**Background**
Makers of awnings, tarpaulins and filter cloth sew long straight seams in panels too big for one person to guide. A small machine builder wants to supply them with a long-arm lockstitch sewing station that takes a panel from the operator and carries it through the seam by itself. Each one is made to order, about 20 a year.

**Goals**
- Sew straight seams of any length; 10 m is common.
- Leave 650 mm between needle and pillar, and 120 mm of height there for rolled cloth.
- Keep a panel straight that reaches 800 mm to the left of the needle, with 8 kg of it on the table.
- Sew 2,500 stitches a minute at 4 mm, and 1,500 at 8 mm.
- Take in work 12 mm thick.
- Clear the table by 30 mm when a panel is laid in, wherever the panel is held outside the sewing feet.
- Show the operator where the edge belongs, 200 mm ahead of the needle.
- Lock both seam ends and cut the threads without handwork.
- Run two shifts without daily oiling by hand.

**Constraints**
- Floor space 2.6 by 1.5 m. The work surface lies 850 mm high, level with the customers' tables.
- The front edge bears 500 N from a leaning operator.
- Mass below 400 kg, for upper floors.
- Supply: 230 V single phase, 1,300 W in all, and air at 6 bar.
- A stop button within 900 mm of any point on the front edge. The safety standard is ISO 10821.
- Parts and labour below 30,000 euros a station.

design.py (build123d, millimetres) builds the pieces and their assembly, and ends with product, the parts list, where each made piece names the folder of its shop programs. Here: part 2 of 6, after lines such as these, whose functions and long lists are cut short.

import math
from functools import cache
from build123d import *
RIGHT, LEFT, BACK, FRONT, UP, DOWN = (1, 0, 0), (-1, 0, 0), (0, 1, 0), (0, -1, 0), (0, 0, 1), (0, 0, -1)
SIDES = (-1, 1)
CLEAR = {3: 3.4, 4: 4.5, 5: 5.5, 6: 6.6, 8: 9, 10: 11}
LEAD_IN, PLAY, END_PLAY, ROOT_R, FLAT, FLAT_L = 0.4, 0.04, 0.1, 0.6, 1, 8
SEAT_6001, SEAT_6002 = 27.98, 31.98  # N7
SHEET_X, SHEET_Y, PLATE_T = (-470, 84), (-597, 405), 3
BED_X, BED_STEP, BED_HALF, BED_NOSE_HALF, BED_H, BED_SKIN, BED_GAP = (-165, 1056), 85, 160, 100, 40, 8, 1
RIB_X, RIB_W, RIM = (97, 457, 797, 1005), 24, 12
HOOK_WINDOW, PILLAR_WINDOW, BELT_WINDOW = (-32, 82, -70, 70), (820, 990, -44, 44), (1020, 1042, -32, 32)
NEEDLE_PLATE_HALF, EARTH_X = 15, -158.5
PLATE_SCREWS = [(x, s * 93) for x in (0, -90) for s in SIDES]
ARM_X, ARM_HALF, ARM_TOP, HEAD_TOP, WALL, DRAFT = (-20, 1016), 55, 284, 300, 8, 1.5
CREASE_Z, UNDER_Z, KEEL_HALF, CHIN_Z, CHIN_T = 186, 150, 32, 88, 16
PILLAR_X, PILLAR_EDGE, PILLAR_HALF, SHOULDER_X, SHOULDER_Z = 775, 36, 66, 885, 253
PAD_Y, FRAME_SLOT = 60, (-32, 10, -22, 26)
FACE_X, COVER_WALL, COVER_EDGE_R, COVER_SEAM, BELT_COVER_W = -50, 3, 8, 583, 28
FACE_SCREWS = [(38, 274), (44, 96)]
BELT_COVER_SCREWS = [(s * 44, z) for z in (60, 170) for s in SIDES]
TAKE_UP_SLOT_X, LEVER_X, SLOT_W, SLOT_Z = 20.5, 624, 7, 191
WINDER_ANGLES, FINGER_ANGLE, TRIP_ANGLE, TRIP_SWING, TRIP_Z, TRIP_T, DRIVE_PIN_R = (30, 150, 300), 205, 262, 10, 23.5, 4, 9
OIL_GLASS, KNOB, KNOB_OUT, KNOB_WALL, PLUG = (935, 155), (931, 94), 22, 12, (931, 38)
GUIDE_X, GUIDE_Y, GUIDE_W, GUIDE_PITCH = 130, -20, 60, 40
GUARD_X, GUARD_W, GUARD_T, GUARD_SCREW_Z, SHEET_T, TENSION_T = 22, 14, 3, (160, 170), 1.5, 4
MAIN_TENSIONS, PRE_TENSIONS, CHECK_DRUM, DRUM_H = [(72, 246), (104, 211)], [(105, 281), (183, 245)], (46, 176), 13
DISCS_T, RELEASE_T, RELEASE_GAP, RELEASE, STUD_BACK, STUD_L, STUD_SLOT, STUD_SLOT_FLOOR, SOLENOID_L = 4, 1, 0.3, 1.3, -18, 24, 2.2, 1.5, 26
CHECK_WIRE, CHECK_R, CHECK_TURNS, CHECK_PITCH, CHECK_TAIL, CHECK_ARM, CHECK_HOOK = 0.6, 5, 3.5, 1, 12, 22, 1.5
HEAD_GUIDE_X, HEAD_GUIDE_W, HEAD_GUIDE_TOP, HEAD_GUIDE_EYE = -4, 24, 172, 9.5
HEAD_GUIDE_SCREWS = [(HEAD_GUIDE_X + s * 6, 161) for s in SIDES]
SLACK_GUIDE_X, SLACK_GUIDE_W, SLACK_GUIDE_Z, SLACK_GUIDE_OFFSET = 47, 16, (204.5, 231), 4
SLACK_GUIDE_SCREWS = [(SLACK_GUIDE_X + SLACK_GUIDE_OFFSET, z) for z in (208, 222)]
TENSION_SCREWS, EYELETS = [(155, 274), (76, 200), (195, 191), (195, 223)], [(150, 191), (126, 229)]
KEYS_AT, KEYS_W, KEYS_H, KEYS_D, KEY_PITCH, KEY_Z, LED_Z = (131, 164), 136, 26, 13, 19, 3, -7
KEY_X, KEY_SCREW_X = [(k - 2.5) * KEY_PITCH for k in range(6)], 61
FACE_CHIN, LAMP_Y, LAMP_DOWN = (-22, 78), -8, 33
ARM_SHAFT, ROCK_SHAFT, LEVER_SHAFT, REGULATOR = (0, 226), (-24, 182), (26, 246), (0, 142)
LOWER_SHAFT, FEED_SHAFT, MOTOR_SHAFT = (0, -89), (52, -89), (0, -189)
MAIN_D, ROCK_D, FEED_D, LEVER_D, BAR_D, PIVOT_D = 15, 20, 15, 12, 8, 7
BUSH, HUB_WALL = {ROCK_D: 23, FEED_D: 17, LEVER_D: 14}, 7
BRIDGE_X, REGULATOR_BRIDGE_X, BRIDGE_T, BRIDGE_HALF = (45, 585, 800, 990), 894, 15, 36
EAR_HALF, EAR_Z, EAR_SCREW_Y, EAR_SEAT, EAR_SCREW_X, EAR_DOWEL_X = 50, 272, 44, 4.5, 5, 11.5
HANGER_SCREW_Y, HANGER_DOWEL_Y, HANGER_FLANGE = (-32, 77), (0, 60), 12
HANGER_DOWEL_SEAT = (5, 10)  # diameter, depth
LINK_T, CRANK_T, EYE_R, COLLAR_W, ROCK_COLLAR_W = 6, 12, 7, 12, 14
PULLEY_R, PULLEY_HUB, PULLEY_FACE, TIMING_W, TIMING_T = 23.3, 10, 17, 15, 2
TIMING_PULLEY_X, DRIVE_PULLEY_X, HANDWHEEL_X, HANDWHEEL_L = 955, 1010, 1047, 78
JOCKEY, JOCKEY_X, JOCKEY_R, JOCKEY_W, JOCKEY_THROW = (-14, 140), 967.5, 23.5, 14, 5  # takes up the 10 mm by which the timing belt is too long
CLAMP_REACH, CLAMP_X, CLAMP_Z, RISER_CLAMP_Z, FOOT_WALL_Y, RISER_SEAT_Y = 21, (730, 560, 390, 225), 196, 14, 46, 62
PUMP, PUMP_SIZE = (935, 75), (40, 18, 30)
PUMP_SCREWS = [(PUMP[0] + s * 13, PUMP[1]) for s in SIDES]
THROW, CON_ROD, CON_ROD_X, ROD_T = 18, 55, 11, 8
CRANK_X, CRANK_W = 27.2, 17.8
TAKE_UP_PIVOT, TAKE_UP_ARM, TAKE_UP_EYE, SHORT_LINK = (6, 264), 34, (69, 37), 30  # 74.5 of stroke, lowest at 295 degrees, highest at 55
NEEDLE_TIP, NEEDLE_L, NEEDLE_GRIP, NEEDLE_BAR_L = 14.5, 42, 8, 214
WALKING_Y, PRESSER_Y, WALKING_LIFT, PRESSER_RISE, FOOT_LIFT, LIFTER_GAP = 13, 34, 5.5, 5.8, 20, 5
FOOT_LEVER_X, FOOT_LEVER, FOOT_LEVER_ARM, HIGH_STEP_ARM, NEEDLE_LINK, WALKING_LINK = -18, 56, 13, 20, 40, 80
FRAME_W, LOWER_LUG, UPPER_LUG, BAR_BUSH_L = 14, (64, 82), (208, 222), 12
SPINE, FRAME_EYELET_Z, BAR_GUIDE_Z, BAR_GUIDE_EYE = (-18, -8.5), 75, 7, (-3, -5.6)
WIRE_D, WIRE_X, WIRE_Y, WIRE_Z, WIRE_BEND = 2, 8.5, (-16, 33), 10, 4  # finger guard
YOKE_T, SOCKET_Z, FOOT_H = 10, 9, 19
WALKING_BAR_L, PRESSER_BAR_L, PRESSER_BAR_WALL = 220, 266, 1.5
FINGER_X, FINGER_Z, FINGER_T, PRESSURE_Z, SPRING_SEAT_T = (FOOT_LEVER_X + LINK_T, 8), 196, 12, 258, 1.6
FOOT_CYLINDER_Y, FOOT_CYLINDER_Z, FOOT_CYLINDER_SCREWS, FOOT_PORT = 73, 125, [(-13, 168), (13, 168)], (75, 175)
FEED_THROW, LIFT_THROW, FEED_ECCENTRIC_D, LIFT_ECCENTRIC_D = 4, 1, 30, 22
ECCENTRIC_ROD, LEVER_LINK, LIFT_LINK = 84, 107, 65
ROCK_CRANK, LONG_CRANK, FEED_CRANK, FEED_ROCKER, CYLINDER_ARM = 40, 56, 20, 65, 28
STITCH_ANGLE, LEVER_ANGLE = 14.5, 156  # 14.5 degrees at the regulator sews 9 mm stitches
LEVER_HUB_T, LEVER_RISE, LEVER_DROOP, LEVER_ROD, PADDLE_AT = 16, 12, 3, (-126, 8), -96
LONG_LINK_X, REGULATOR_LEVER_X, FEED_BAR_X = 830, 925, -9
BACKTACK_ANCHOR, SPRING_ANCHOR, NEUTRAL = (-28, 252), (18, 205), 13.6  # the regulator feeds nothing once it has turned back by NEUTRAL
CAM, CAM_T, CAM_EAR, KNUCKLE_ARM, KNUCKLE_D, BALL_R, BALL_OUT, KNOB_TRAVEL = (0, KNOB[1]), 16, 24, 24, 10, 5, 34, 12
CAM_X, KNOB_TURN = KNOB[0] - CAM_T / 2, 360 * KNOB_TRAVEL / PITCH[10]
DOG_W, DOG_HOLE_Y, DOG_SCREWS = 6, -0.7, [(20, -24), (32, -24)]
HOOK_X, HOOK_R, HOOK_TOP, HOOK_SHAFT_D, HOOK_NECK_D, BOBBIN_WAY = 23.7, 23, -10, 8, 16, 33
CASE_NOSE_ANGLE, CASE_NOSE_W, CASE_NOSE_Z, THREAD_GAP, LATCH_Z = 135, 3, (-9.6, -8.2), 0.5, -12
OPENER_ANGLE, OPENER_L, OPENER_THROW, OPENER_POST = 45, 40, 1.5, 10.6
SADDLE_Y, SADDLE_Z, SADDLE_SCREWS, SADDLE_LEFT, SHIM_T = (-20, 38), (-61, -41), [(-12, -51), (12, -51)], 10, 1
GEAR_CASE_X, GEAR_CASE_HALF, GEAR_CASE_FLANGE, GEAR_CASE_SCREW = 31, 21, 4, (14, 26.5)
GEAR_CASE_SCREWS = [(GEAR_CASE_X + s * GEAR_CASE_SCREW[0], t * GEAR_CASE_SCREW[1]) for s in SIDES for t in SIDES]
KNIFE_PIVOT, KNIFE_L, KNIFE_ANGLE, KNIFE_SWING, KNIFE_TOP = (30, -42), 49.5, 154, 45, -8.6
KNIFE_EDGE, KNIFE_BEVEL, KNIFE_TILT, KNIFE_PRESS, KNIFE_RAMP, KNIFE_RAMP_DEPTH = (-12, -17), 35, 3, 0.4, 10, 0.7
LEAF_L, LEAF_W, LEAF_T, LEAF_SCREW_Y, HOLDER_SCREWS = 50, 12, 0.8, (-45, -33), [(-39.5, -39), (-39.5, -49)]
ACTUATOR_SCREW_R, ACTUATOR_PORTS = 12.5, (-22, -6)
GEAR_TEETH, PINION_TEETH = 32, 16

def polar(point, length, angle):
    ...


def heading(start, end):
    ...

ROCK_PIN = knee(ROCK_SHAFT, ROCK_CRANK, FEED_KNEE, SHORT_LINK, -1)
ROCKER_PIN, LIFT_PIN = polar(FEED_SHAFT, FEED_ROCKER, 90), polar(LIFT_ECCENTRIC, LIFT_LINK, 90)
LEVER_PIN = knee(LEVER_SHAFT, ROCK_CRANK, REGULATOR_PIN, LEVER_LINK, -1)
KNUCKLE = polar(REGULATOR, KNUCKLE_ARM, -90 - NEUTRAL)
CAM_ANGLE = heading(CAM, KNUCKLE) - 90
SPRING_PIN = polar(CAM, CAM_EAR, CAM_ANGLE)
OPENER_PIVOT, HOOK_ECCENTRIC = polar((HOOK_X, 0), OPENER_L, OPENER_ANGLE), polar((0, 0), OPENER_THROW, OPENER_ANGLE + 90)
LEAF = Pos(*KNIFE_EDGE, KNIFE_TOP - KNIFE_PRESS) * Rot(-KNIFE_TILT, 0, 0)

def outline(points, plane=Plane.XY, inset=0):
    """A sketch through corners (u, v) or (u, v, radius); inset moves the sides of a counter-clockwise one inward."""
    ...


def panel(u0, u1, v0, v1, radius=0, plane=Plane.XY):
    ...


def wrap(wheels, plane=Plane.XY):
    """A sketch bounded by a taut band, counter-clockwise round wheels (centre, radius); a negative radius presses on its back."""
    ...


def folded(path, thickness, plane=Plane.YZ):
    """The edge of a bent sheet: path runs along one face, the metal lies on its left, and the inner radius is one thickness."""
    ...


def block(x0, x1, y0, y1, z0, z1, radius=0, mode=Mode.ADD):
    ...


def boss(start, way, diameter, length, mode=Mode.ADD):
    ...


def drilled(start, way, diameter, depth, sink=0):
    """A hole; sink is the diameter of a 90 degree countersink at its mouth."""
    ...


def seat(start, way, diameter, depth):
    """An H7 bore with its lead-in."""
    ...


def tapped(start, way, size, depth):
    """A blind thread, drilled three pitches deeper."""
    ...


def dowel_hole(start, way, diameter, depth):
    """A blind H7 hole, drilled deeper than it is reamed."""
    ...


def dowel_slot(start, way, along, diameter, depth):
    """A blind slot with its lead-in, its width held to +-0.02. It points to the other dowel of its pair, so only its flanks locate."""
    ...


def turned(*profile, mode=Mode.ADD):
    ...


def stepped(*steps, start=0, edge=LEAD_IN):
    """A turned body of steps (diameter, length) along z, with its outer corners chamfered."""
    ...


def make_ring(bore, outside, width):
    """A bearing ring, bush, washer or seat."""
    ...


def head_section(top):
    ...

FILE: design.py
CHIN_ANGLE = heading((FACE_X, UNDER_Z), FACE_CHIN)
LAMP_AT = polar((FACE_X, UNDER_Z), LAMP_DOWN, CHIN_ANGLE)


def face_form(wall):
    seam = ARM_X[0]
    with BuildPart() as form:
        extrude(outline(head_section((HEAD_TOP - 1, 10)), Plane.YZ.offset(seam), wall), FACE_X - seam)
        side = [(0, CHIN_Z - 10), (0, HEAD_TOP + 22), (FACE_X, HEAD_TOP - 16, 12), (FACE_X, UNDER_Z, 12), FACE_CHIN]
        extrude(outline(side, Plane.XZ, wall), 70, both=True, mode=Mode.INTERSECT)
        plan = [(0, -ARM_HALF - 12), (0, ARM_HALF + 12), (FACE_X, ARM_HALF - 12, 8), (FACE_X, 12 - ARM_HALF, 8)]
        extrude(outline(plan, Plane.XY, wall), 2 * HEAD_TOP, mode=Mode.INTERSECT)
    return form.part


def make_face_cover():
    with BuildPart() as room:
        add(face_form(COVER_WALL))
        for y, z in FACE_SCREWS:
            boss((ARM_X[0], y, z), LEFT, 15, 40, Mode.SUBTRACT)
    with BuildPart() as cover:
        add(face_form(0))
        add(room.part, mode=Mode.SUBTRACT)
        for y, z in FACE_SCREWS:
            drilled((ARM_X[0], y, z), LEFT, CLEAR[4], 40)
            drilled((ARM_X[0] - COVER_WALL, y, z), LEFT, 8.5, 40)
        drilled((FACE_X, LAMP_Y, LAMP_AT[1]), RIGHT, 5, 25)
        # A tongue keeps fingers out of the needle frame's slot
        block(ARM_X[0] - 1, -FRAME_W / 2 - 2, FRAME_SLOT[2] + 1, FRAME_SLOT[3] - 1, CHIN_Z, CHIN_Z + COVER_WALL)
    return cover.part


def make_belt_cover():
    half = [(PILLAR_HALF - 1, 0.5), (PILLAR_HALF - 1, ARM_TOP + 10, 50)]
    shape = half + [(-p[0], *p[1:]) for p in half[::-1]]
    with BuildPart() as cover:
        extrude(outline(shape), BELT_COVER_W)
        fillet(cover.edges().group_by(Axis.Z)[-1].sort_by(Axis.Y)[1:], 5)
        extrude(outline([(x, -10) if y < 1 else (x, y, *r) for x, y, *r in shape], inset=COVER_WALL), BELT_COVER_W - COVER_WALL, mode=Mode.SUBTRACT)
        drilled((*ARM_SHAFT, 0), UP, MAIN_D + 4, BELT_COVER_W)
        for place in BELT_COVER_SCREWS:
            boss((*place, 0), UP, 14, BELT_COVER_W - 1)
            drilled((*place, 0), UP, CLEAR[4], BELT_COVER_W)
            drilled((*place, COVER_WALL), UP, 8.5, BELT_COVER_W)
    return cover.part


def make_handwheel():
    with BuildPart() as wheel:
        turned((0, 0), (59, 0), (60, 1), (60, 26, 6), (28, HANDWHEEL_L), (0, HANDWHEEL_L))
        seat((0, 0, 0), UP, MAIN_D, HANDWHEEL_L)
        drilled((0, 0, 12), LEFT, 6, 22)
        drilled((-22, 0, 12), LEFT, 7, 40)
    return wheel.part


def make_handwheel_grip():
    with BuildPart() as grip:
        turned((0, 0), (25, 0), (26, 1), (26, 40, 6), (0, 40))
        seat((0, 0, 0), UP, MAIN_D, 22)
        drilled((0, 0, 0), UP, 12, 25)
        drilled((0, 0, 10), LEFT, 6, 26)
    return grip.part


# ---------------------------------------------------------------- shafts, bridges, cranks and links

def flat(diameter, z, angle):
    """The seat of a set screw on a shaft."""
    with Locations(Rot(0, 0, angle) * Pos(diameter - FLAT, 0, z)):
        Box(diameter, diameter, FLAT_L, mode=Mode.SUBTRACT)


@cache
def shaft(diameter, length, *flats):
    with BuildPart() as bar:
        stepped((diameter, length))
        for z, angle in flats:
            flat(diameter, z, angle)
    return bar.part


def shaft_between(diameter, start, end, *flats):
    """Its ends and its flats (x, angle) are measured along the arm."""
    return shaft(diameter, end - start, *((x - start, angle) for x, angle in flats))


ARM_SHAFT_L = round(HANDWHEEL_X + HANDWHEEL_L + 20 - CRANK_X)
DRIVE_LINK_X = LONG_LINK_X + LINK_T + 2 * CRANK_T
SWING_CRANK_X = REGULATOR_BRIDGE_X - CRANK_T
FEED_ROCKER_X, LIFT_LINK_X = FEED_BAR_X - CRANK_T, FEED_BAR_X - LINK_T


def make_arm_shaft():
    return shaft_between(MAIN_D, CRANK_X, CRANK_X + ARM_SHAFT_L, (CRANK_X + 8, 270), (DRIVE_LINK_X + LINK_T - CRANK_T / 2, 180),
                         (TIMING_PULLEY_X + PULLEY_HUB / 2, 180), (DRIVE_PULLEY_X + PULLEY_HUB / 2, 90), (HANDWHEEL_X + 12, 0))


def make_lower_shaft():
    return shaft_between(MAIN_D, LIFT_LINK_X - CRANK_T, RIB_X[3] + 10, (TIMING_PULLEY_X + PULLEY_HUB / 2, 180))


def make_rock_shaft():
    return shaft_between(ROCK_D, -FRAME_W / 2, DRIVE_LINK_X, (0, 180), (LONG_LINK_X + LINK_T + CRANK_T / 2, 180), (DRIVE_LINK_X - CRANK_T / 2, heading(ROCK_PIN, ROCK_SHAFT)))


def make_feed_shaft():
    return shaft_between(FEED_D, FEED_ROCKER_X, LONG_LINK_X, (LONG_LINK_X - CRANK_T / 2, 0))


def make_lever_shaft():
    return shaft_between(LEVER_D, BRIDGE_X[1] - COLLAR_W, REGULATOR_LEVER_X + CRANK_T, (LEVER_X, LEVER_DROOP), (REGULATOR_LEVER_X + CRANK_T / 2, heading(LEVER_PIN, LEVER_SHAFT)))


def make_regulator_shaft():
    return shaft_between(LEVER_D, SWING_CRANK_X, REGULATOR_LEVER_X + CRANK_T, (SWING_CRANK_X + CRANK_T / 2, -STITCH_ANGLE), (REGULATOR_LEVER_X + CRANK_T / 2, 0))


def bridge_plate(lower):
    ear = [(BRIDGE_HALF, EAR_Z, 2.1), (EAR_HALF, EAR_Z), (EAR_HALF, ARM_TOP)]
    extrude(outline([*lower, *ear, *((-p[0], *p[1:]) for p in ear[::-1])]), BRIDGE_T)
    for s in SIDES:
        drilled((s * EAR_SCREW_Y, ARM_TOP, EAR_SCREW_X), FRONT, CLEAR[5], ARM_TOP - EAR_Z)
        seat((s * EAR_SCREW_Y, ARM_TOP, EAR_DOWEL_X), FRONT, 3, ARM_TOP - EAR_Z)
    seat((*LEVER_SHAFT, 0), UP, BUSH[LEVER_D], BRIDGE_T)


def bearing_seat(centre):
    """For a 6002, open to z = 0, with a shoulder behind its outer ring."""
    seat((*centre, 0), UP, SEAT_6002, 9)
    drilled((*centre, 0), UP, 28, BRIDGE_T)


def make_bearing_bridge():
    (y, z), lobe = ROCK_SHAFT, 14
    with BuildPart() as bridge:
        bridge_plate([(-BRIDGE_HALF, z + 24, 20), (y - lobe, z + 10, 20), (y - lobe, z - lobe, 13), (y + lobe, z - lobe, 13), (y + lobe, z + 9, 8), (BRIDGE_HALF, 231, 8)])
        bearing_seat(ARM_SHAFT)
        seat((*ROCK_SHAFT, 0), UP, BUSH[ROCK_D], BRIDGE_T)
        drilled((*TAKE_UP_PIVOT, 0), UP, CLEAR[5], BRIDGE_T)
        tapped((0, ARM_TOP, BRIDGE_T / 2), FRONT, 5, 11)
    return bridge.part


def make_regulator_bridge():
    with BuildPart() as bridge:
        bridge_plate([(-BRIDGE_HALF, 222, 8), (-14, 190, 8), (-14, CAM[1] - 12, 12), (14, CAM[1] - 12, 12), (14, 190, 8), (BRIDGE_HALF, 222, 8)])
        drilled((*ARM_SHAFT, 0), UP, MAIN_D + 3, BRIDGE_T)
        seat((*REGULATOR, 0), UP, BUSH[LEVER_D], BRIDGE_T)
        for place, d in ((BACKTACK_ANCHOR, 5), (SPRING_ANCHOR, 5), (CAM, CLEAR[5])):
            drilled((*place, 0), UP, d, BRIDGE_T)
    return bridge.part


def make_bed_hanger(slotted=True):
    (front, back), neck, foot = HANGER_SCREW_Y, -BED_H - HANGER_FLANGE, LOWER_SHAFT[1] - 23
    with BuildPart() as hanger:
        extrude(outline([(front - 8, -BED_H), (front - 8, neck), (front + 9, neck, 3.5), (front + 9, foot, 20),
                         (back - 9, foot, 20), (back - 9, neck, 3.5), (back + 8, neck), (back + 8, -BED_H)]), BRIDGE_T)
        bearing_seat(LOWER_SHAFT)
        seat((*FEED_SHAFT, 0), UP, BUSH[FEED_D], BRIDGE_T)
        for y in HANGER_SCREW_Y:
            drilled((y, -BED_H, BRIDGE_T / 2), FRONT, CLEAR[6], HANGER_FLANGE)
        dowel_hole((HANGER_DOWEL_Y[0], -BED_H, BRIDGE_T / 2), FRONT, *HANGER_DOWEL_SEAT)
        if slotted:
            dowel_slot((HANGER_DOWEL_Y[1], -BED_H, BRIDGE_T / 2), FRONT, RIGHT, *HANGER_DOWEL_SEAT)
        for place in SADDLE_SCREWS:
            drilled((*place, 0), UP, CLEAR[6], BRIDGE_T)
    return hanger.part


def crank_hub(bore, way=LEFT):
    seat((0, 0, CRANK_T), DOWN, bore, CRANK_T)
    drilled((0, 0, CRANK_T / 2), way, 6, bore / 2 + HUB_WALL + 1)


def crank(length, bore):
    with BuildPart() as lever:
        extrude(wrap([((0, 0), bore / 2 + HUB_WALL), ((length, 0), EYE_R)]), CRANK_T)
        crank_hub(bore)
        drilled((length, 0, 0), UP, 5, CRANK_T)
    return lever.part


def make_rock_crank():
    return crank(ROCK_CRANK, ROCK_D)


def make_lever_crank():
    return crank(ROCK_CRANK, LEVER_D)


def make_long_crank():
    return crank(LONG_CRANK, ROCK_D)


def make_swing_crank():
    return crank(SHORT_LINK, LEVER_D)


def make_feed_crank():
    return crank(FEED_CRANK, FEED_D)


def make_feed_rocker():
    """Two set screws and no flat: it is turned on its shaft to centre the feed dog under the needle."""
    with BuildPart() as rocker:
        add(crank(FEED_ROCKER, FEED_D))
        drilled((0, 0, CRANK_T / 2), FRONT, 6, FEED_D + 1)
    return rocker.part


def make_regulator_lever():
    """Its knuckle turns the stitch cam; its arm takes the hand lever's link and the backtack cylinder."""
    hub, tail = LEVER_D / 2 + HUB_WALL, heading(REGULATOR, KNUCKLE)
    with BuildPart() as lever:
        with BuildSketch():
            add(wrap([((0, 0), hub), (polar((0, 0), ROCK_CRANK, LEVER_ANGLE), EYE_R)]))
            with Locations(polar((0, 0), KNUCKLE_ARM / 2, tail)):
                Rectangle(KNUCKLE_ARM, 6, rotation=tail)
            with Locations(polar((0, 0), KNUCKLE_ARM, tail)):
                Circle(KNUCKLE_D / 2)
            for amount in (2.2, -2.2):  # rounds the inside corners
                offset(amount=amount)
        extrude(amount=CRANK_T)
        crank_hub(LEVER_D, RIGHT)
        for length in (CYLINDER_ARM, ROCK_CRANK):
            drilled((*polar((0, 0), length, LEVER_ANGLE), 0), UP, 5, CRANK_T)
    return lever.part


def make_stitch_cam():
    """The ball end of the stitch screw stands in its vee and stops it at the same angle forward and in reverse."""
    shut = BALL_OUT - KNOB_TRAVEL - END_PLAY
    flank = math.radians(heading((shut, 0), polar((0, 0), BALL_OUT, CAM_ANGLE)))
    apex, mouth, slot = shut - BALL_R / math.sin(flank), BALL_OUT + 2, (KNUCKLE_D + PLAY) / 2
    lip, floor, top = (mouth - apex) * math.tan(flank), KNUCKLE_ARM - 8, KNUCKLE_ARM + 3.5
    with BuildPart() as cam:
        extrude(outline([(-mouth, lip + 5, 2), (-mouth, lip, 1), (-apex, 0, 4.2), (-mouth, -lip, 1), (-mouth, -lip - 5, 2), (-20, -lip - 5, 10), (CAM_EAR + 6, -5, 4), (CAM_EAR + 6, 6, 4),
                         (slot + 5, 10, 4.2), (slot + 5, top, 2), (slot, top, 0.5), (slot, floor, 4.2), (-slot, floor, 4.2), (-slot, top, 0.5), (-slot - 5, top, 2)]), CAM_T)
        seat((0, 0, CAM_T), DOWN, PIVOT_D, CAM_T)
        drilled((CAM_EAR, 0, 0), UP, 5, CAM_T)
    return cam.part


def make_cam_stud():
    length = CAM_X - REGULATOR_BRIDGE_X - BRIDGE_T
    with BuildPart() as stud:
        stepped((18, length))
        drilled((0, 0, 0), UP, 5, length)
    return stud.part


STITCH_SCREW_L = PILLAR_HALF + KNOB_OUT + 11 - BALL_OUT + BALL_R


def make_stitch_screw():
    with BuildPart() as screw:
        boss((0, 0, 0), DOWN, 2 * BALL_R, STITCH_SCREW_L - BALL_R)
        with Locations((0, 0, BALL_R - STITCH_SCREW_L)):
            Sphere(BALL_R, arc_size2=0, align=None)
    return screw.part


def make_jockey_stud():
    """Turned about its off-centre screw, it tensions the timing belt."""
    length = ARM_X[1] - WALL - JOCKEY_X
    with BuildPart() as stud:
        stepped((20.01, JOCKEY_W), (26, length - JOCKEY_W))  # k6
        tapped((0, -JOCKEY_THROW, length), DOWN, 8, 14)
    return stud.part


def make_harness_clamp():
    """z = 0 lies on the wall."""
    with BuildPart() as clamp:
        boss((0, 0, 0), UP, 10, CLAMP_REACH)
        boss((-6, 0, CLAMP_REACH), RIGHT, 37, 12)
        drilled((-6, 0, CLAMP_REACH), RIGHT, 31, 12)
        drilled((0, 0, 0), UP, 4, 5)
    return clamp.part


def make_oil_pump():
    w, t, h = PUMP_SIZE
    with BuildPart() as pump:
        block(-w / 2, w / 2, -h / 2, h / 2, 0, t, 2)
        for x, _ in PUMP_SCREWS:
            tapped((x - PUMP[0], 0, 0), UP, 4, 6)
    return pump.part


def make_lever_hub():
    middle = LEVER_HUB_T / 2
    with BuildPart() as hub:
        extrude(outline([(13, 22, 4), (-20, 22, 2), (-20, 3, 2), (-11, -13, 8), (13, -13, 10)]), LEVER_HUB_T)
        seat((0, 0, LEVER_HUB_T), DOWN, LEVER_D, LEVER_HUB_T)
        drilled((0, 0, middle), RIGHT, 6, 13)
        seat((-20, LEVER_RISE, middle), RIGHT, BAR_D, 33)
        drilled((0, LEVER_RISE, middle), BACK, 5, 10)
    return hub.part


def make_lever_rod():
    return shaft_between(BAR_D, *LEVER_ROD)


def make_lever_paddle():
    """Glued onto its rod along z; the thumb rest sweeps to the right."""
    with BuildPart() as paddle:
        extrude(outline([(-24, 0, 5), (-24, -26, 10), (8, -56, 10), (30, -50, 8), (16, 0, 5)], Plane.XZ), 6, both=True)
        fillet(paddle.edges().filter_by(Axis.Y, reverse=True), 3)
        drilled((0, 0, 0), DOWN, BAR_D + 0.2, PADDLE_AT - LEVER_ROD[0])
    return paddle.part


def link(length, big=PIVOT_D, small=PIVOT_D, thickness=LINK_T, rim=3.5, oil=None):
    """oil: the side on which an oil tube enters the big end. The small eyes only rock, and are greased."""
    with BuildPart() as rod:
        with BuildSketch():
            with Locations((length / 2, 0)):
                Rectangle(length, 9)
            Circle(big / 2 + rim)
            with Locations((length, 0)):
                Circle(small / 2 + rim)
            fillet([v for v in vertices() if abs(abs(v.Y) - 4.5) < 0.01], 4.5)
        extrude(amount=thickness)
        seat((0, 0, thickness), DOWN, big, thickness)
        seat((length, 0, thickness), DOWN, small, thickness)
        if oil:
            drilled((0, 0, thickness / 2), oil, 2, big)
    return rod.part


def make_short_link():
    return link(SHORT_LINK)


def make_lever_link():
    return link(LEVER_LINK)


def make_needle_link():
    return link(NEEDLE_LINK)


def make_walking_link():
    return link(WALKING_LINK)


def make_long_link():
    return link(ROCK_SHAFT[1] - FEED_SHAFT[1])


def make_lift_link():
    return link(LIFT_LINK, LIFT_ECCENTRIC_D, oil=BACK)


def make_eccentric_rod():
    return link(ECCENTRIC_ROD, FEED_ECCENTRIC_D, PIVOT_D + 1, 10 - 2 * END_PLAY, 4, LEFT)


def make_con_rod():
    return link(CON_ROD, 12, 10, ROD_T)


def make_knee_pin():
    with BuildPart() as pin:
        stepped((PIVOT_D - PLAY, LINK_T + END_PLAY), (PIVOT_D + 1.03, 10 - 2 * END_PLAY), (PIVOT_D - PLAY, LINK_T + END_PLAY), edge=0.3)
    return pin.part


def eccentric(diameter, throw, width):
    with BuildPart() as sheave:
        boss((0, 0, 0), DOWN, diameter + 2 * throw + 4, CRANK_T)
        boss((throw, 0, 0), UP, diameter - PLAY, width)
        seat((0, 0, width), DOWN, MAIN_D, width + CRANK_T)
        drilled((0, 0, -CRANK_T / 2), RIGHT, 6, diameter)
    return sheave.part


def make_feed_eccentric():
    return eccentric(FEED_ECCENTRIC_D, FEED_THROW, 10)


def make_lift_eccentric():
    return eccentric(LIFT_ECCENTRIC_D, LIFT_THROW, LINK_T)


# ---------------------------------------------------------------- needle, take-up and feet

def make_needle_crank():
    with BuildPart() as disc:
        extrude(wrap([((0, -4), 22), ((0, THROW), 10)]), CRANK_W - 1.8)  # counterweight opposite the pin
        boss((0, 0, 0), UP, 19, CRANK_W)
        seat((0, 0, CRANK_W), DOWN, MAIN_D, CRANK_W)
        drilled((0, THROW, 0), UP, BAR_D, CRANK_W)
        drilled((0, 0, 8), FRONT, 6, 27)
        drilled((0, THROW, 8), BACK, 4, 11)
    return disc.part


def root_radius(diameter):
    """Rounds the foot of a pin that is hardened."""
    fillet(edges().filter_by(GeomType.CIRCLE).filter_by(lambda e: math.isclose(2 * e.radius, diameter)).sort_by(Axis.Z)[0], ROOT_R)


def make_crank_pin():
    with BuildPart() as pin:
        stepped((13, 2), (BAR_D, 2 * ROD_T + 15), start=-2)
        root_radius(BAR_D)
    return pin.part


def make_take_up_lever():
    with BuildPart() as lever:
        with BuildSketch():
            add(wrap([((0, 0), 9.5), ((TAKE_UP_ARM, 0), 6)]))
            add(wrap([((TAKE_UP_ARM, 0), 5), (TAKE_UP_EYE, 4)]))
            fillet(vertices().sort_by_distance((TAKE_UP_ARM - 4, 6.5, 0))[0], 6)
        extrude(amount=3)
        boss((0, 0, 0), UP, 18, ROD_T)
        boss((TAKE_UP_ARM, 0, 0), UP, 11, ROD_T)
        seat((0, 0, ROD_T), DOWN, 12, ROD_T)
        drilled((TAKE_UP_ARM, 0, 0), UP, 5, ROD_T)
        drilled((*TAKE_UP_EYE, 3), DOWN, 4.6, 3)
    return lever.part


def make_ceramic_eye():
    with BuildPart() as eye:
        turned((1.25, -0.5, 0.6), (2.25, -0.5), (2.25, 3), (3.25, 3), (3.25, 4, 0.6), (1.25, 4, 0.9))
    return eye.part


def make_take_up_stud():
    length = BRIDGE_X[0] - CON_ROD_X - ROD_T
    with BuildPart() as stud:
        stepped((11, length))
        drilled((0, 0, 0), UP, 5, length)
    return stud.part


def make_needle_frame():
    """Swings on the rock shaft and guides the needle bar and the walking foot's bar."""
    (y, z), back, spine, hub = ROCK_SHAFT, WALKING_Y + 8, SPINE, ROCK_D / 2 + HUB_WALL
    with BuildPart() as frame:
        extrude(outline([(spine[0], LOWER_LUG[0], 6), (back, LOWER_LUG[0]), (back, LOWER_LUG[1]), (spine[1], LOWER_LUG[1], 3.2),
                         (spine[1], UPPER_LUG[0], 3.2), (back, UPPER_LUG[0]), (back, UPPER_LUG[1]), (spine[0], UPPER_LUG[1], 4),
                         (y - hub, z + 10, 8), (y - hub, z - 10, 8), (spine[0], CHIN_Z + CHIN_T + 4, 20)]), FRAME_W / 2, both=True)
        seat((y, z, FRAME_W / 2), DOWN, ROCK_D, FRAME_W)
        drilled((y, z, 0), LEFT, 6, hub)
        tapped((spine[0], FRAME_EYELET_Z, 0), RIGHT, 4, 8.5)
        drilled((spine[0], FRAME_EYELET_Z, 0), RIGHT, CLEAR[4], 2.5)
        for bar in (0, WALKING_Y):
            seat((bar, LOWER_LUG[0], 0), BACK, BAR_D + 2, LOWER_LUG[1] - LOWER_LUG[0])
            seat((bar, UPPER_LUG[1], 0), FRONT, BAR_D + 2, UPPER_LUG[1] - UPPER_LUG[0])
    return frame.part


def make_needle_bar():
    with BuildPart() as bar:
        stepped((BAR_D, NEEDLE_BAR_L))
        drilled((0, 0, 0), UP, 2, NEEDLE_GRIP)  # H7, for needle system 134-35
        drilled((0, 0, 0), UP, 1.8, NEEDLE_GRIP + 1.5)
        drilled((BAR_D / 2, 0, NEEDLE_GRIP / 2), LEFT, 3, BAR_D)
    return bar.part


def make_bar_guide():
    """Leads the thread into the needle's long groove."""
    with BuildPart() as guide:
        extrude(wrap([((0, 0), 5.5), (BAR_GUIDE_EYE, 2.4)]), SHEET_T)
        drilled((0, 0, 0), UP, BAR_D + 0.1, SHEET_T)
        drilled((*BAR_GUIDE_EYE, 0), UP, 1.8, SHEET_T)
    return guide.part


def make_needle():
    with BuildPart() as needle:
        turned((0, 0), (0.1, 0), (0.65, 4), (0.65, 28), (1, 30), (1, NEEDLE_L), (0, NEEDLE_L))
        block(-1, 1, -0.25, 0.25, 4.2, 5.8, mode=Mode.SUBTRACT)
    return needle.part


def make_needle_clamp():
    with BuildPart() as clamp:
        stepped((13, CON_ROD_X - END_PLAY - FOOT_LEVER_X), (6, ROD_T - END_PLAY), start=FOOT_LEVER_X)
        root_radius(6)
        drilled((0, -7, 0), BACK, BAR_D, 14)
        drilled((0, 0, 0), DOWN, 5, -FOOT_LEVER_X)  # the set screw, and behind it the needle link's pivot
    return clamp.part


def make_walking_bar():
    return shaft(BAR_D, WALKING_BAR_L)


def make_presser_bar():
    """Hollow, so that the spring keeps the feet down at 3,000 stitches a minute."""
    with BuildPart() as bar:
        stepped((BAR_D, PRESSER_BAR_L))
        drilled((0, 0, 0), UP, BAR_D - 2 * PRESSER_BAR_WALL, PRESSER_BAR_L)
    return bar.part


def make_foot_lever():
    """Pivots on the presser finger. It lowers the walking foot onto the cloth and then prises the presser foot up, so that one spring serves both in turn.

    Each foot steps 5.5 mm, or 9 mm with the walking link in the outer hole, for thick work."""
    with BuildPart() as lever:
        extrude(wrap([((0, 0), EYE_R), ((FOOT_LEVER, 0), 5.5)]), LINK_T)
        seat((0, 0, LINK_T), DOWN, PIVOT_D, LINK_T)
        for length in (FOOT_LEVER_ARM, HIGH_STEP_ARM, FOOT_LEVER):
            drilled((length, 0, 0), UP, 5, LINK_T)
    return lever.part

def make_walking_yoke():
    """Fast on the walking bar, which it keeps from turning by sliding on the needle bar."""
    with BuildPart() as yoke:
        extrude(outline([(-7, -7, 4), (7, -7, 4), (7, WALKING_Y + 9, 4), (FOOT_LEVER_X, WALKING_Y + 9, 1), (FOOT_LEVER_X, WALKING_Y - 6, 1), (-7, WALKING_Y - 6, 5.2)]), YOKE_T)
        tapped((FOOT_LEVER_X, WALKING_Y, YOKE_T / 2), RIGHT, 5, 9)
        seat((0, 0, YOKE_T), DOWN, BAR_D + 0.1, YOKE_T)
        seat((0, WALKING_Y, YOKE_T), DOWN, BAR_D, YOKE_T)
        drilled((0, WALKING_Y, YOKE_T / 2), BACK, 4, 9)
    return yoke.part


def foot_socket(y):
    seat((0, y, FOOT_H), DOWN, BAR_D, FOOT_H - SOCKET_Z)
    drilled((0, y, FOOT_H - 5), BACK, 4, 9)


def make_walking_foot():
    with BuildPart() as foot:
        block(-6, 6, WALKING_Y - 6, WALKING_Y + 8, 0, FOOT_H, 0.8)
        half = [(DOG_W / 2, -7, 2.5), (DOG_W / 2, WALKING_Y - 6, 2.1), (6, WALKING_Y - 6, 0.8), (6, WALKING_Y)]
        extrude(outline(half + [(-p[0], *p[1:]) for p in half[::-1]]), 3)
        drilled((0, 0, 3), DOWN, 2.5, 3, 3.5)
        foot_socket(WALKING_Y)
    return foot.part


def make_presser_foot():
    with BuildPart() as foot:
        block(-10.5, 10.5, -14, PRESSER_Y + 8, 0, 4, 1.5)
        block(-6.5, 6.5, -20, PRESSER_Y - 6.5, 0, 4, 2.2, Mode.SUBTRACT)
        block(-7, 7, PRESSER_Y - 6, PRESSER_Y + 8, 0, FOOT_H, 2)
        extrude(outline([(-14, 0), (-12, 0), (-14, 2)], Plane.YZ), 11, both=True, mode=Mode.SUBTRACT)  # the toes ride up onto the cloth
        block(-10.5, 10.5, PRESSER_Y - 6, PRESSER_Y + 8, 0, WIRE_Z + 2.5, 1.5)
        for s in SIDES:
            drilled((s * WIRE_X, WIRE_Y[1] + 0.5, WIRE_Z), FRONT, WIRE_D + 0.1, 6)
        foot_socket(PRESSER_Y)
    return foot.part


def make_finger_guard():
    """A wire round the needle that no finger passes under, and over which none reaches the point"""
    front, back = WIRE_Y
    with BuildPart() as guard:
        with BuildLine():
            FilletPolyline((-WIRE_X, back), (-WIRE_X, front), (WIRE_X, front), (WIRE_X, back), radius=WIRE_BEND)
        with BuildSketch(Plane((-WIRE_X, back, 0), z_dir=FRONT)):
            Circle(WIRE_D / 2)
        sweep()
    return guard.part


def make_presser_finger():
    reach = FOOT_CYLINDER_Y - PRESSER_Y
    with BuildPart() as finger:
        block(*FINGER_X, -8, reach + 8, 0, FINGER_T, 3)
        seat((0, 0, FINGER_T), DOWN, BAR_D, FINGER_T)
        drilled((0, 0, FINGER_T / 2), LEFT, 5, -FINGER_X[0])
        drilled((0, 0, FINGER_T / 2), BACK, 5, 12)
        drilled((0, 12, FINGER_T / 2), BACK, CLEAR[5], reach)  # the key reaches the set screw from behind the head
    return finger.part


def make_pressure_screw():
    with BuildPart() as screw:
        turned((0, 0), (4.8, 0), (6, 1.2), (6, 47), (15, 47), (16, 48), (16, 80), (14.5, 81.5), (0, 81.5))
        drilled((0, 0, 0), UP, BAR_D + 0.1, 42)
    return screw.part


# Coil springs: wire, outside, active coils, free length, fitted length
PRESSER_SPRING = (1.8, 16, 11, 75, PRESSURE_Z - SPRING_SEAT_T - FINGER_Z - FINGER_T)  # 90 N on the cloth, 158 N lifted
TENSION_SPRING = (1, 10, 4, 14, 12)  # 7 N, and 21 N four turns further in
PRE_SPRING = (0.5, 8, 6, 14, 10)  # 1 N
RETURN_SPRING = (1.2, 10, 46, 70, round(math.dist(SPRING_PIN, SPRING_ANCHOR) - PIVOT_D + PLAY, 2))  # pulls the stitch cam forward with 0.5 Nm


def coil(wire, outside, _coils, _free, fitted):
    return make_ring(outside - 2 * wire, outside, fitted)


def make_presser_spring():
    return coil(*PRESSER_SPRING)


def make_tension_spring():
    return coil(*TENSION_SPRING)


def make_pre_spring():
    return coil(*PRE_SPRING)


def make_return_spring():
    return coil(*RETURN_SPRING)


def cylinder_room(bore, rod, floor, stroke, top):
    drilled((0, 0, floor), UP, bore, stroke + 8)
    drilled((0, 0, floor), UP, rod + PLAY, top - floor)


def make_foot_cylinder():
    with BuildPart() as barrel:
        block(-18, 18, PAD_Y - FOOT_CYLINDER_Y, FOOT_CYLINDER_Y - PAD_Y, 0, 60, 2)
        cylinder_room(20, 8, 16, FOOT_LIFT + LIFTER_GAP, 60)
        for x, z in FOOT_CYLINDER_SCREWS:
            drilled((x, -20, z - FOOT_CYLINDER_Z), BACK, CLEAR[4], 40)
        boss((18, 0, 10), RIGHT, 8, 10)
    return barrel.part


def make_foot_piston():
    """It stands clear of the presser finger while the head sews."""
    with BuildPart() as piston:
        stepped((20 - PLAY, 8), (8, FINGER_Z - LIFTER_GAP - FOOT_CYLINDER_Z - 24), start=16)
    return piston.part


def cylinder_eye():
    boss((0, -8, 0), BACK, 12, 16)
    drilled((0, -8, 0), BACK, PIVOT_D, 16)


def make_backtack_cylinder():
    """Presses one flank or the other of the stitch cam on the stitch screw, with 1 mm of stroke to spare at each end."""
    with BuildPart() as barrel:
        stepped((9, 6), (15, 66), start=4)
        cylinder_room(12, 6, 31.5, 15, 76)
        cylinder_eye()
    return barrel.part


def make_backtack_piston():
    with BuildPart() as piston:
        stepped((12 - PLAY, 8), (6, 54), start=-66)
        cylinder_eye()
    return piston.part


def make_stitch_sensor():
    """Reads the backtack piston's magnet, and so the stitch's length and direction, whether knob, lever or air has set them."""
    with BuildPart() as sensor:
        block(-14, 0, -5, 5, 30, 70, 1)
        drilled((0, 0, 30), UP, 15, 40)
    return sensor.part


# ---------------------------------------------------------------- feed dog, hook and trimmer

def make_feed_bar():
    with BuildPart() as bar:
        extrude(wrap([(LIFT_PIN, EYE_R), (ROCKER_PIN, EYE_R)]), LINK_T)
        seat((*ROCKER_PIN, LINK_T), DOWN, PIVOT_D, LINK_T)
        drilled((*LIFT_PIN, 0), UP, 5, LINK_T)
        for place in DOG_SCREWS:
            drilled((*place, 0), UP, CLEAR[4], LINK_T)
    return bar.part


def make_feed_dog():
    top = -LIFT_THROW
    with BuildPart() as dog:
        extrude(outline([(-8, top), (-8, -8.2), (15, -8.2, 1.6), (15, -30, 2), (37, -30, 2), (37, -5.3, 4), (8, -5.3, 1.6), (8, top)]), DOG_W / 2, both=True)
        for y in (-6.3, -4, 2.6, 5.6):
            block(y - 0.6, y + 0.6, top - 0.6, top, -DOG_W, DOG_W, mode=Mode.SUBTRACT)
        drilled((DOG_HOLE_Y, top, 0), FRONT, 3, 8)
        for place in DOG_SCREWS:
            drilled((*place, -DOG_W / 2), UP, 4, DOG_W)
    return dog.part


def make_needle_plate():
    """Two ribs carry the feet across the hook's window; two lugs beneath hold the bobbin case's nose, with a gap for the thread on each side."""
    slot, rib_z, rib_end = DOG_W / 2 + 0.4, -2 * PLATE_T, HOOK_WINDOW[3] - 4
    with BuildPart() as plate:
        block(-NEEDLE_PLATE_HALF, NEEDLE_PLATE_HALF, -BED_NOSE_HALF, BED_NOSE_HALF, -PLATE_T, 0, 1)
        block(-NEEDLE_PLATE_HALF, -slot, -44, rib_end, rib_z, 0, 1)
        block(slot, NEEDLE_PLATE_HALF, -rib_end, rib_end, rib_z, 0, 1)
        block(-slot, slot, -16, 16, -PLATE_T, 0, 1.6, Mode.SUBTRACT)
        drilled((HOOK_X, 0, 0), DOWN, BOBBIN_WAY, -rib_z)  # the bobbin comes out here
        notch, side = Plane((HOOK_X, 0, rib_z)).rotated((0, 0, CASE_NOSE_ANGLE)), CASE_NOSE_W / 2 + THREAD_GAP
        for s in SIDES:
            extrude(panel(19.5, 23.5, s * side, s * (side + 2.5), 1, notch), CASE_NOSE_Z[0] + 0.2 - rib_z)
        for x, y in PLATE_SCREWS[:2]:
            drilled((x, y, 0), DOWN, CLEAR[3], PLATE_T, 6.72)
    return plate.part


def make_bed_plate():
    with BuildPart() as plate:
        edge = -NEEDLE_PLATE_HALF - 0.3
        extrude(outline([(BED_X[0], BED_NOSE_HALF, 8), (BED_X[0], -BED_NOSE_HALF, 8), (edge, -BED_NOSE_HALF, 1), (edge, BED_NOSE_HALF, 1)]), -PLATE_T)
        for x, y in PLATE_SCREWS[2:]:
            drilled((x, y, 0), DOWN, CLEAR[3], PLATE_T, 6.72)
    return plate.part


def make_hook_cover():
    with BuildPart() as plate:
        block(NEEDLE_PLATE_HALF + 0.3, BED_STEP, -BED_NOSE_HALF, BED_NOSE_HALF, -PLATE_T, 0, 1)
        boss((HOOK_X, 0, 0), DOWN, BOBBIN_WAY - 0.6, PLATE_T)
        drilled((BED_STEP - 16, -50, 0), DOWN, 24, PLATE_T)  # finger hole
    return plate.part


SADDLE_FACE = RIB_X[0] - BRIDGE_T / 2 - SHIM_T
PINION_TURN, PINION_BACK = 180 / PINION_TEETH, SADDLE_Z[0] - LOWER_SHAFT[1] - END_PLAY


def make_hook_saddle():
    (front, back), (under, top), holder_x = SADDLE_Y, SADDLE_Z, KNIFE_EDGE[0] + LEAF_W / 2
    with BuildPart() as saddle:
        extrude(outline([(SADDLE_LEFT, back, 4), (SADDLE_LEFT, -48, 6.2), (holder_x, -48), (holder_x, -68), (52, -68, 6), (SADDLE_FACE, front), (SADDLE_FACE, back)], Plane.XY.offset(under)), top - under)
        seat((HOOK_X, 0, top), DOWN, HOOK_SHAFT_D + 4, top - under)
        drilled((HOOK_X, 0, sum(SADDLE_Z) / 2), LEFT, 2.5, 20)  # oil for the bush, and through the hook's shaft for its race
        tapped((*OPENER_PIVOT, top), DOWN, 5, 8)
        for s in SIDES:
            drilled((KNIFE_PIVOT[0] + s * ACTUATOR_SCREW_R, KNIFE_PIVOT[1], top), DOWN, CLEAR[3], top - under)
        for y, z in SADDLE_SCREWS:
            tapped((SADDLE_FACE, y, z), LEFT, 6, 12)
        for place in GEAR_CASE_SCREWS:
            tapped((*place, under), UP, 4, 7)
        for place in HOLDER_SCREWS:
            tapped((LEAF * Pos(LEAF_W / 2, *place)).position, RIGHT, 4, 9)
    return saddle.part


def make_saddle_shim():
    """Chosen in steps of 0.05, so that the hook's point passes within 0.05 of the needle."""
    with BuildPart() as shim:
        block(*SADDLE_Y, *SADDLE_Z, 0, SHIM_T, 1)
        for place in SADDLE_SCREWS:
            drilled((*place, 0), UP, CLEAR[6], SHIM_T)
    return shim.part


def make_gear_case():
    """One of two like halves that keep grease on the bevel gears and lint off them; z = 0 is the lower shaft."""
    half, wall, top, (x, y) = GEAR_CASE_HALF, 2.5, SADDLE_Z[0] - LOWER_SHAFT[1], GEAR_CASE_SCREW
    with BuildPart() as case:
        for size, mode in ((half, Mode.ADD), (half - wall, Mode.SUBTRACT)):
            extrude(outline([(0, -size), (size, -size, size - 1), (size, top), (0, top)], Plane.YZ), size, both=True, mode=mode)
        block(-half, half, half - 1, y + 5, top - GEAR_CASE_FLANGE, top)
        drilled((-half, 0, 0), RIGHT, MAIN_D + 0.8, 2 * half)
        for s in SIDES:
            drilled((s * x, y, top), DOWN, CLEAR[4], GEAR_CASE_FLANGE)
    return case.part


def make_hook():
    """Vertical-axis rotary hook for a 32 mm bobbin; its point meets the needle 2.7 mm after the lowest place, 1.5 mm above the eye."""
    with BuildPart() as hook:
        turned((0, -77), (HOOK_SHAFT_D / 2, -77), (HOOK_SHAFT_D / 2, -30), (10, -30), (HOOK_R, -28), (HOOK_R, HOOK_TOP),
               (19, HOOK_TOP), (19, -14), (20.5, -14), (20.5, -16), (19, -16), (19, -26), (0, -26))
        extrude(outline([polar((0, 0), r, a) for r, a in ((24, 234), (17, 262), (17, 186), (28, 186))], Plane.XY.offset(HOOK_TOP)), -3, mode=Mode.SUBTRACT)
        boss((*HOOK_ECCENTRIC, SADDLE_Z[1]), UP, HOOK_NECK_D, 12)  # works the case opener
        flat(HOOK_SHAFT_D, LOWER_SHAFT[1] + PINION_BACK - 4, 180 + PINION_TURN)
    return hook.part


def make_bobbin_case():
    """The loop slides over its ramped ear, and off the flat nose, which lies below the mouth of the feed dog's hole. A spring in its floor raises the bobbin once the latch is up."""
    low, high = CASE_NOSE_Z
    nose, ear = (Plane.XY.rotated((0, 0, angle)) for angle in (CASE_NOSE_ANGLE, OPENER_ANGLE))
    with BuildPart() as case:
        turned((0, -25.5), (18.6, -25.5), (18.6, -15.96), (20.46, -15.96), (20.46, -14.04), (18.6, -14.04), (18.6, -11), (16.5, -11), (16.5, -24), (2.95, -24), (2.95, -11), (0, -11))
        extrude(outline([(16.6, -11), (18.5, -11), (18.5, low, 0.4), (22.5, low, 0.6), (22.5, high, 0.6), (18.4, high, 1.5)], Plane((0, 0, 0), nose.x_dir, -nose.y_dir)), CASE_NOSE_W / 2, both=True)
        extrude(outline([(17, 0), (18.5, 0), (16.7, 8), (15.2, 8)], ear.offset(-11)), low + 11)
        extrude(outline([(17, 0), (21.5, 0, 0.6), (16.7, 8), (15.2, 8)], ear.offset(low)), high - low)
        block(-3, 3, -0.8, 0.8, LATCH_Z - 0.9, 0, mode=Mode.SUBTRACT)
    return case.part


def make_bobbin_latch():
    with BuildPart() as latch:
        extrude(wrap([((0, 0), 0.88), ((7, 0), 0.7)], Plane.XZ), 0.78, both=True)
    return latch.part


OPENER_H = CASE_NOSE_Z[0] - SADDLE_Z[1]


def make_case_opener():
    """Its fork rides on the hook's eccentric; x points from its pivot to the hook's axis."""
    slot, end, root = (HOOK_NECK_D + PLAY) / 2, OPENER_L + 5, OPENER_L - 11
    prong = [(root - 3, slot + 4.5, 4), (end, slot + 4.5, 2), (end, slot, 0.5), (root, slot, 5.2)]
    near, far = ([(x, s * y - OPENER_THROW, r) for x, y, r in prong] for s in SIDES)
    with BuildPart() as opener:
        extrude(outline([(-EYE_R, -EYE_R, 6), *near, *far[::-1], (-EYE_R, EYE_R, 6)]), LINK_T)
        boss((OPENER_POST, 0, 0), UP, 9, OPENER_H)
        seat((0, 0, 0), UP, PIVOT_D, LINK_T)
        tapped((OPENER_POST, 0, OPENER_H), DOWN, 3, 6)
    return opener.part


def make_opener_finger():
    """Turns the bobbin case back against the hook's drag while the thread passes its nose, and stands off while the loop passes its ear."""
    with BuildPart() as finger:
        extrude(outline([(-4, -4, 3), (4, -4, 2), (5, 0.05, 1), (9.8, 0.05, 0.6), (9.8, 4, 2), (-4, 4, 3)]), SHEET_T)
        drilled((0, 0, 0), UP, CLEAR[3], SHEET_T)
    return finger.part


def make_bobbin():
    with BuildPart() as bobbin:
        turned((3, 0), (16, 0), (16, 1), (4, 1), (4, 10), (16, 10), (16, 11), (3, 11))
        drilled((DRIVE_PIN_R, 0, 0), UP, 2.4, 11)
    return bobbin.part


def make_actuator():
    with BuildPart() as case:
        stepped((34, 22))
        drilled((0, 0, 22), DOWN, 6 + PLAY, 14)
        for s in SIDES:
            tapped((s * ACTUATOR_SCREW_R, 0, 0), UP, 3, 6)
    return case.part


KNIFE_TAIL, KNIFE_ROOT = (54.3, 23), (6, 110)
KNIFE_BACK = Plane((*polar((0, 0), *KNIFE_TAIL), -KNIFE_RAMP_DEPTH)).rotated((0, 0, heading(polar((0, 0), *KNIFE_TAIL), polar((0, 0), *KNIFE_ROOT))))
KNIFE_RAMP_SPAN = (-3, 28)


def make_moving_knife(ramp=True):
    """Its point passes under the threads; on the way back its barb draws them along the groove and over the eye, which shears them at the fixed knife."""
    blade = [(53.5, -12), (54.3, -5), (54.3, 4), (54.3, 13), (*KNIFE_TAIL, 3), KNIFE_ROOT, (6, -75), (51, 15, 1.1), (51, 4.5, 1.1), (48, 4.5, 1.1), (47.5, 8), (45.5, 4, 2), (46.5, -2, 5)]
    with BuildPart() as knife:
        extrude(outline([(*polar((0, 0), r, angle), *corner) for r, angle, *corner in blade]), -1.2)
        boss((0, 0, 0), DOWN, 14, 9)
        drilled((0, 0, 0), DOWN, 6, 9)
        drilled((KNIFE_L, 0, -1.2), UP, 2, 1.2, 3)  # bevelled cutting eye
        block(KNIFE_L - 0.6, KNIFE_L + 0.6, 0, 6, -0.5, 0, mode=Mode.SUBTRACT)
        drilled((0, 0, -5), LEFT, 4, 8)
        if ramp:  # lifts the fixed knife on the way back
            start, end = KNIFE_RAMP_SPAN
            section = Plane(KNIFE_BACK.origin, KNIFE_BACK.y_dir, KNIFE_BACK.x_dir).offset(start)
            extrude(outline([polar((0, 0), -1, KNIFE_RAMP), polar((0, 0), 8, KNIFE_RAMP), (-1, 2)], section), end - start, mode=Mode.SUBTRACT)
    return knife.part


def make_fixed_knife(ground=True):
    """A leaf spring whose edge, at y = 0, presses on the moving knife."""
    with BuildPart() as knife:
        block(-LEAF_W / 2, LEAF_W / 2, -LEAF_L, 0, 0, LEAF_T)
        for y in LEAF_SCREW_Y:
            drilled((0, y, 0), UP, CLEAR[3], LEAF_T)
        if ground:
            extrude(outline([(0, 0), (0, 2), polar((0, 0), 3, 180 - KNIFE_BEVEL)], Plane.YZ), LEAF_W, both=True, mode=Mode.SUBTRACT)
    return knife.part


def make_knife_holder():
    """The rear screw clamps the fixed knife; the front one draws it down over the step and sets the cutting pressure."""
    step, front = sum(LEAF_SCREW_Y) / 2, LEAF_SCREW_Y[1] + 4
    with BuildPart() as holder:
        extrude(outline([(-LEAF_L, 0), (-LEAF_L, -54, 3), (front, -54, 3), (front, -0.5), (step + 3, -0.5, 4.2), (step, 0)], Plane.YZ), LEAF_W / 2, both=True)
        for y in LEAF_SCREW_Y:
            tapped((0, y, 0), DOWN, 3, 7)
        for place in HOLDER_SCREWS:
            drilled((-LEAF_W / 2, *place), RIGHT, CLEAR[4], LEAF_W)
    return holder.part


# ---------------------------------------------------------------- fittings on the head

def make_tension_plate():
    with BuildPart() as plate:
        extrude(outline([(32, 163, 6), (60, 151, 2), (201, 151, 3), (201, 301, 3), (84, 301, 3), (84, 278, 3), (56, 278, 3), (56, 204, 6), (32, 190, 6)]), TENSION_T)
        for places, d in ((MAIN_TENSIONS, 8), ([*PRE_TENSIONS, CHECK_DRUM], 4), (TENSION_SCREWS + EYELETS, CLEAR[4]), ([(KEYS_AT[0] + s * KEY_SCREW_X, KEYS_AT[1]) for s in SIDES], 3)):
            for place in places:
                drilled((*place, 0), UP, d, TENSION_T)
        for x in (94, 102, 110, 170, 178, 186):
            drilled((x, 295, 0), UP, 4.1, TENSION_T)  # thread eyes
        block(KEYS_AT[0] - 12, KEYS_AT[0] + 12, KEYS_AT[1] - 5, KEYS_AT[1] + 9, 0, TENSION_T, 2, Mode.SUBTRACT)
    return plate.part


def tension_disc(diameter, stud):
    bore = stud / 2 + 0.1
    with BuildPart() as disc:
        turned((bore, 0), (diameter / 2 - 3, 0), (diameter / 2, 1), (diameter / 2, DISCS_T / 2), (bore, DISCS_T / 2))
    return disc.part


def make_main_disc():
    return tension_disc(32, 6)


def make_pre_disc():
    return tension_disc(22, 4)


def tension_nut(diameter, stud):
    skirt = 5
    with BuildPart() as nut:
        turned((0, -skirt), (diameter / 2, -skirt), (diameter / 2, 3), (diameter / 2 - 3, 7), (0, 7))
        drilled((0, 0, 0), DOWN, 11, skirt)
        drilled((0, 0, 0), UP, stud, 7)
    return nut.part


def make_main_nut():
    return tension_nut(24, 6)


def make_pre_nut():
    return tension_nut(16, 4)


def make_split_stud(split=True):
    """Pressed into the tension plate from behind; the solenoid's pin runs through it to the bar of the release washer."""
    with BuildPart() as stud:
        stepped((14, -STUD_BACK - TENSION_T), (8.03, TENSION_T), (6, STUD_L), start=STUD_BACK)
        tapped((0, 0, STUD_BACK), UP, 8, 6)
        drilled((0, 0, STUD_BACK), UP, 2.1, DISCS_T - STUD_BACK)
        if split:
            block(-4, 4, -STUD_SLOT / 2, STUD_SLOT / 2, STUD_SLOT_FLOOR, STUD_L, mode=Mode.SUBTRACT)
    return stud.part


def make_release_washer():
    with BuildPart() as washer:
        with BuildSketch():
            Circle(7)
            Circle(3.25, mode=Mode.SUBTRACT)
            Rectangle(8, STUD_SLOT - 0.5)
        extrude(amount=RELEASE_T)
    return washer.part


def make_release_solenoid():
    with BuildPart() as solenoid:
        stepped((20, SOLENOID_L), (8, 5), start=-SOLENOID_L)
        drilled((0, 0, -20), UP, 8 + PLAY, 12 + RELEASE)
        drilled((0, 0, -20), UP, 2 + PLAY, 25)
    return solenoid.part


def make_release_plunger():
    with BuildPart() as plunger:
        stepped((8, 12), (2, 8 - STUD_BACK + DISCS_T - RELEASE_GAP), start=-20, edge=0.2)
    return plunger.part


def make_check_drum():
    """The thread runs round it; the check spring's two legs bear on the sides of its window."""
    window = CHECK_R + CHECK_WIRE / 2
    with BuildPart() as drum:
        boss((0, 0, 0), UP, 26, DRUM_H)
        boss((0, 0, 0), UP, 21, 5.5, Mode.SUBTRACT)
        block(-14, 0, -window, window, 0, 5.5, mode=Mode.SUBTRACT)
        boss((0, 0, 0), UP, 8, DRUM_H)
        drilled((0, 0, 0), UP, CLEAR[4], DRUM_H)
    return drum.part


CHECK_TOP = CHECK_WIRE + CHECK_TURNS * CHECK_PITCH


def make_check_spring():
    """Takes up the slack thread with 0.6 to 0.9 N until the needle's eye is in the cloth."""
    wire = CHECK_WIRE / 2
    with BuildPart() as spring:
        with BuildLine(Plane.XY.offset(CHECK_TOP)):
            Line((0, -CHECK_R), (-CHECK_ARM, -CHECK_R))
            hook = JernArc((-CHECK_ARM, -CHECK_R), (-1, 0), CHECK_HOOK, 180)
            Line((-CHECK_ARM, -CHECK_R - 2 * hook.radius), (2 - CHECK_ARM, -CHECK_R - 2 * hook.radius))
        with BuildSketch(Plane((0, -CHECK_R, CHECK_TOP), z_dir=LEFT)):
            Circle(wire)
        sweep()
        boss((0, CHECK_R, CHECK_WIRE), LEFT, CHECK_WIRE, CHECK_TAIL)
        revolve(panel(CHECK_R - wire - 0.05, CHECK_R + wire + 0.05, wire - 0.05, CHECK_TOP + wire + 0.05, 0, Plane.XZ), Axis.Z)
    return spring.part


def make_thread_eyelet():
    with BuildPart() as post:
        stepped((4, 8), (8, 10), start=-8)
        drilled((-4, 0, 6), RIGHT, 3, 8)
    return post.part


GUARD_PATH = [(-ARM_HALF, 154), (-ARM_HALF, 182), (-86, 208), (-86, 318), (-55, 318), (-35, HEAD_TOP), (8, HEAD_TOP)]
GUIDE_PATH = [(-9, 0), (10, 0), (10, 18)]
HEAD_GUIDE_FOOT = (-36, 101)
HEAD_GUIDE_OUT = heading(HEAD_GUIDE_FOOT, (-ARM_HALF, UNDER_Z)) + 90
HEAD_GUIDE_PATH = [polar(HEAD_GUIDE_FOOT, 14, HEAD_GUIDE_OUT), HEAD_GUIDE_FOOT, (-ARM_HALF, UNDER_Z), (-ARM_HALF, HEAD_GUIDE_TOP), (-ARM_HALF - 14, HEAD_GUIDE_TOP)]
HEAD_EYES = [(-ARM_HALF - HEAD_GUIDE_EYE, HEAD_GUIDE_TOP), polar(HEAD_GUIDE_FOOT, HEAD_GUIDE_EYE, HEAD_GUIDE_OUT)]
SLACK_GUIDE_PATH = [*((-ARM_HALF, z) for z in SLACK_GUIDE_Z), (-ARM_HALF - 14, SLACK_GUIDE_Z[1])]


def make_take_up_guard():
    with BuildPart() as guard:
        extrude(folded(GUARD_PATH, GUARD_T), GUARD_W / 2, both=True)
        for z in GUARD_SCREW_Z:
            drilled((0, -ARM_HALF, z), FRONT, CLEAR[3], GUARD_T)
        drilled((0, 0, HEAD_TOP), UP, CLEAR[3], GUARD_T)
    return guard.part


def make_thread_guide():
    with BuildPart() as guide:
        extrude(folded(GUIDE_PATH, SHEET_T), GUIDE_W / 2, both=True)
        for s in SIDES:
            drilled((s * GUIDE_PITCH / 2, 0, 0), UP, CLEAR[3], SHEET_T)
        for k in range(-2, 3):
            drilled((11 * k, 10, 13), FRONT, 3, SHEET_T)
    return guide.part


def make_head_guide():
    """Its two eyes lead the thread from the take-up down the chin."""
    with BuildPart() as guide:
        extrude(folded(HEAD_GUIDE_PATH, SHEET_T), HEAD_GUIDE_W / 2, both=True)
        for x, z in HEAD_GUIDE_SCREWS:
            drilled((x - HEAD_GUIDE_X, -ARM_HALF, z), FRONT, CLEAR[3], SHEET_T)
        for eye, way in zip(HEAD_EYES, (-90, HEAD_GUIDE_OUT - 90)):
            drilled((0, *polar(eye, -1, way)), (0, *polar((0, 0), 1, way)), 2.5, SHEET_T + 2)
    return guide.part


def make_slack_guide():
    """Its eye leads the thread from the check spring to the take-up."""
    with BuildPart() as guide:
        extrude(folded(SLACK_GUIDE_PATH, SHEET_T), SLACK_GUIDE_W / 2, both=True)
        for _, z in SLACK_GUIDE_SCREWS:
            drilled((SLACK_GUIDE_OFFSET, -ARM_HALF, z), FRONT, CLEAR[3], SHEET_T)
        drilled((-SLACK_GUIDE_OFFSET, -ARM_HALF - HEAD_GUIDE_EYE, SLACK_GUIDE_Z[1]), DOWN, 2.5, SHEET_T)
    return guide.part
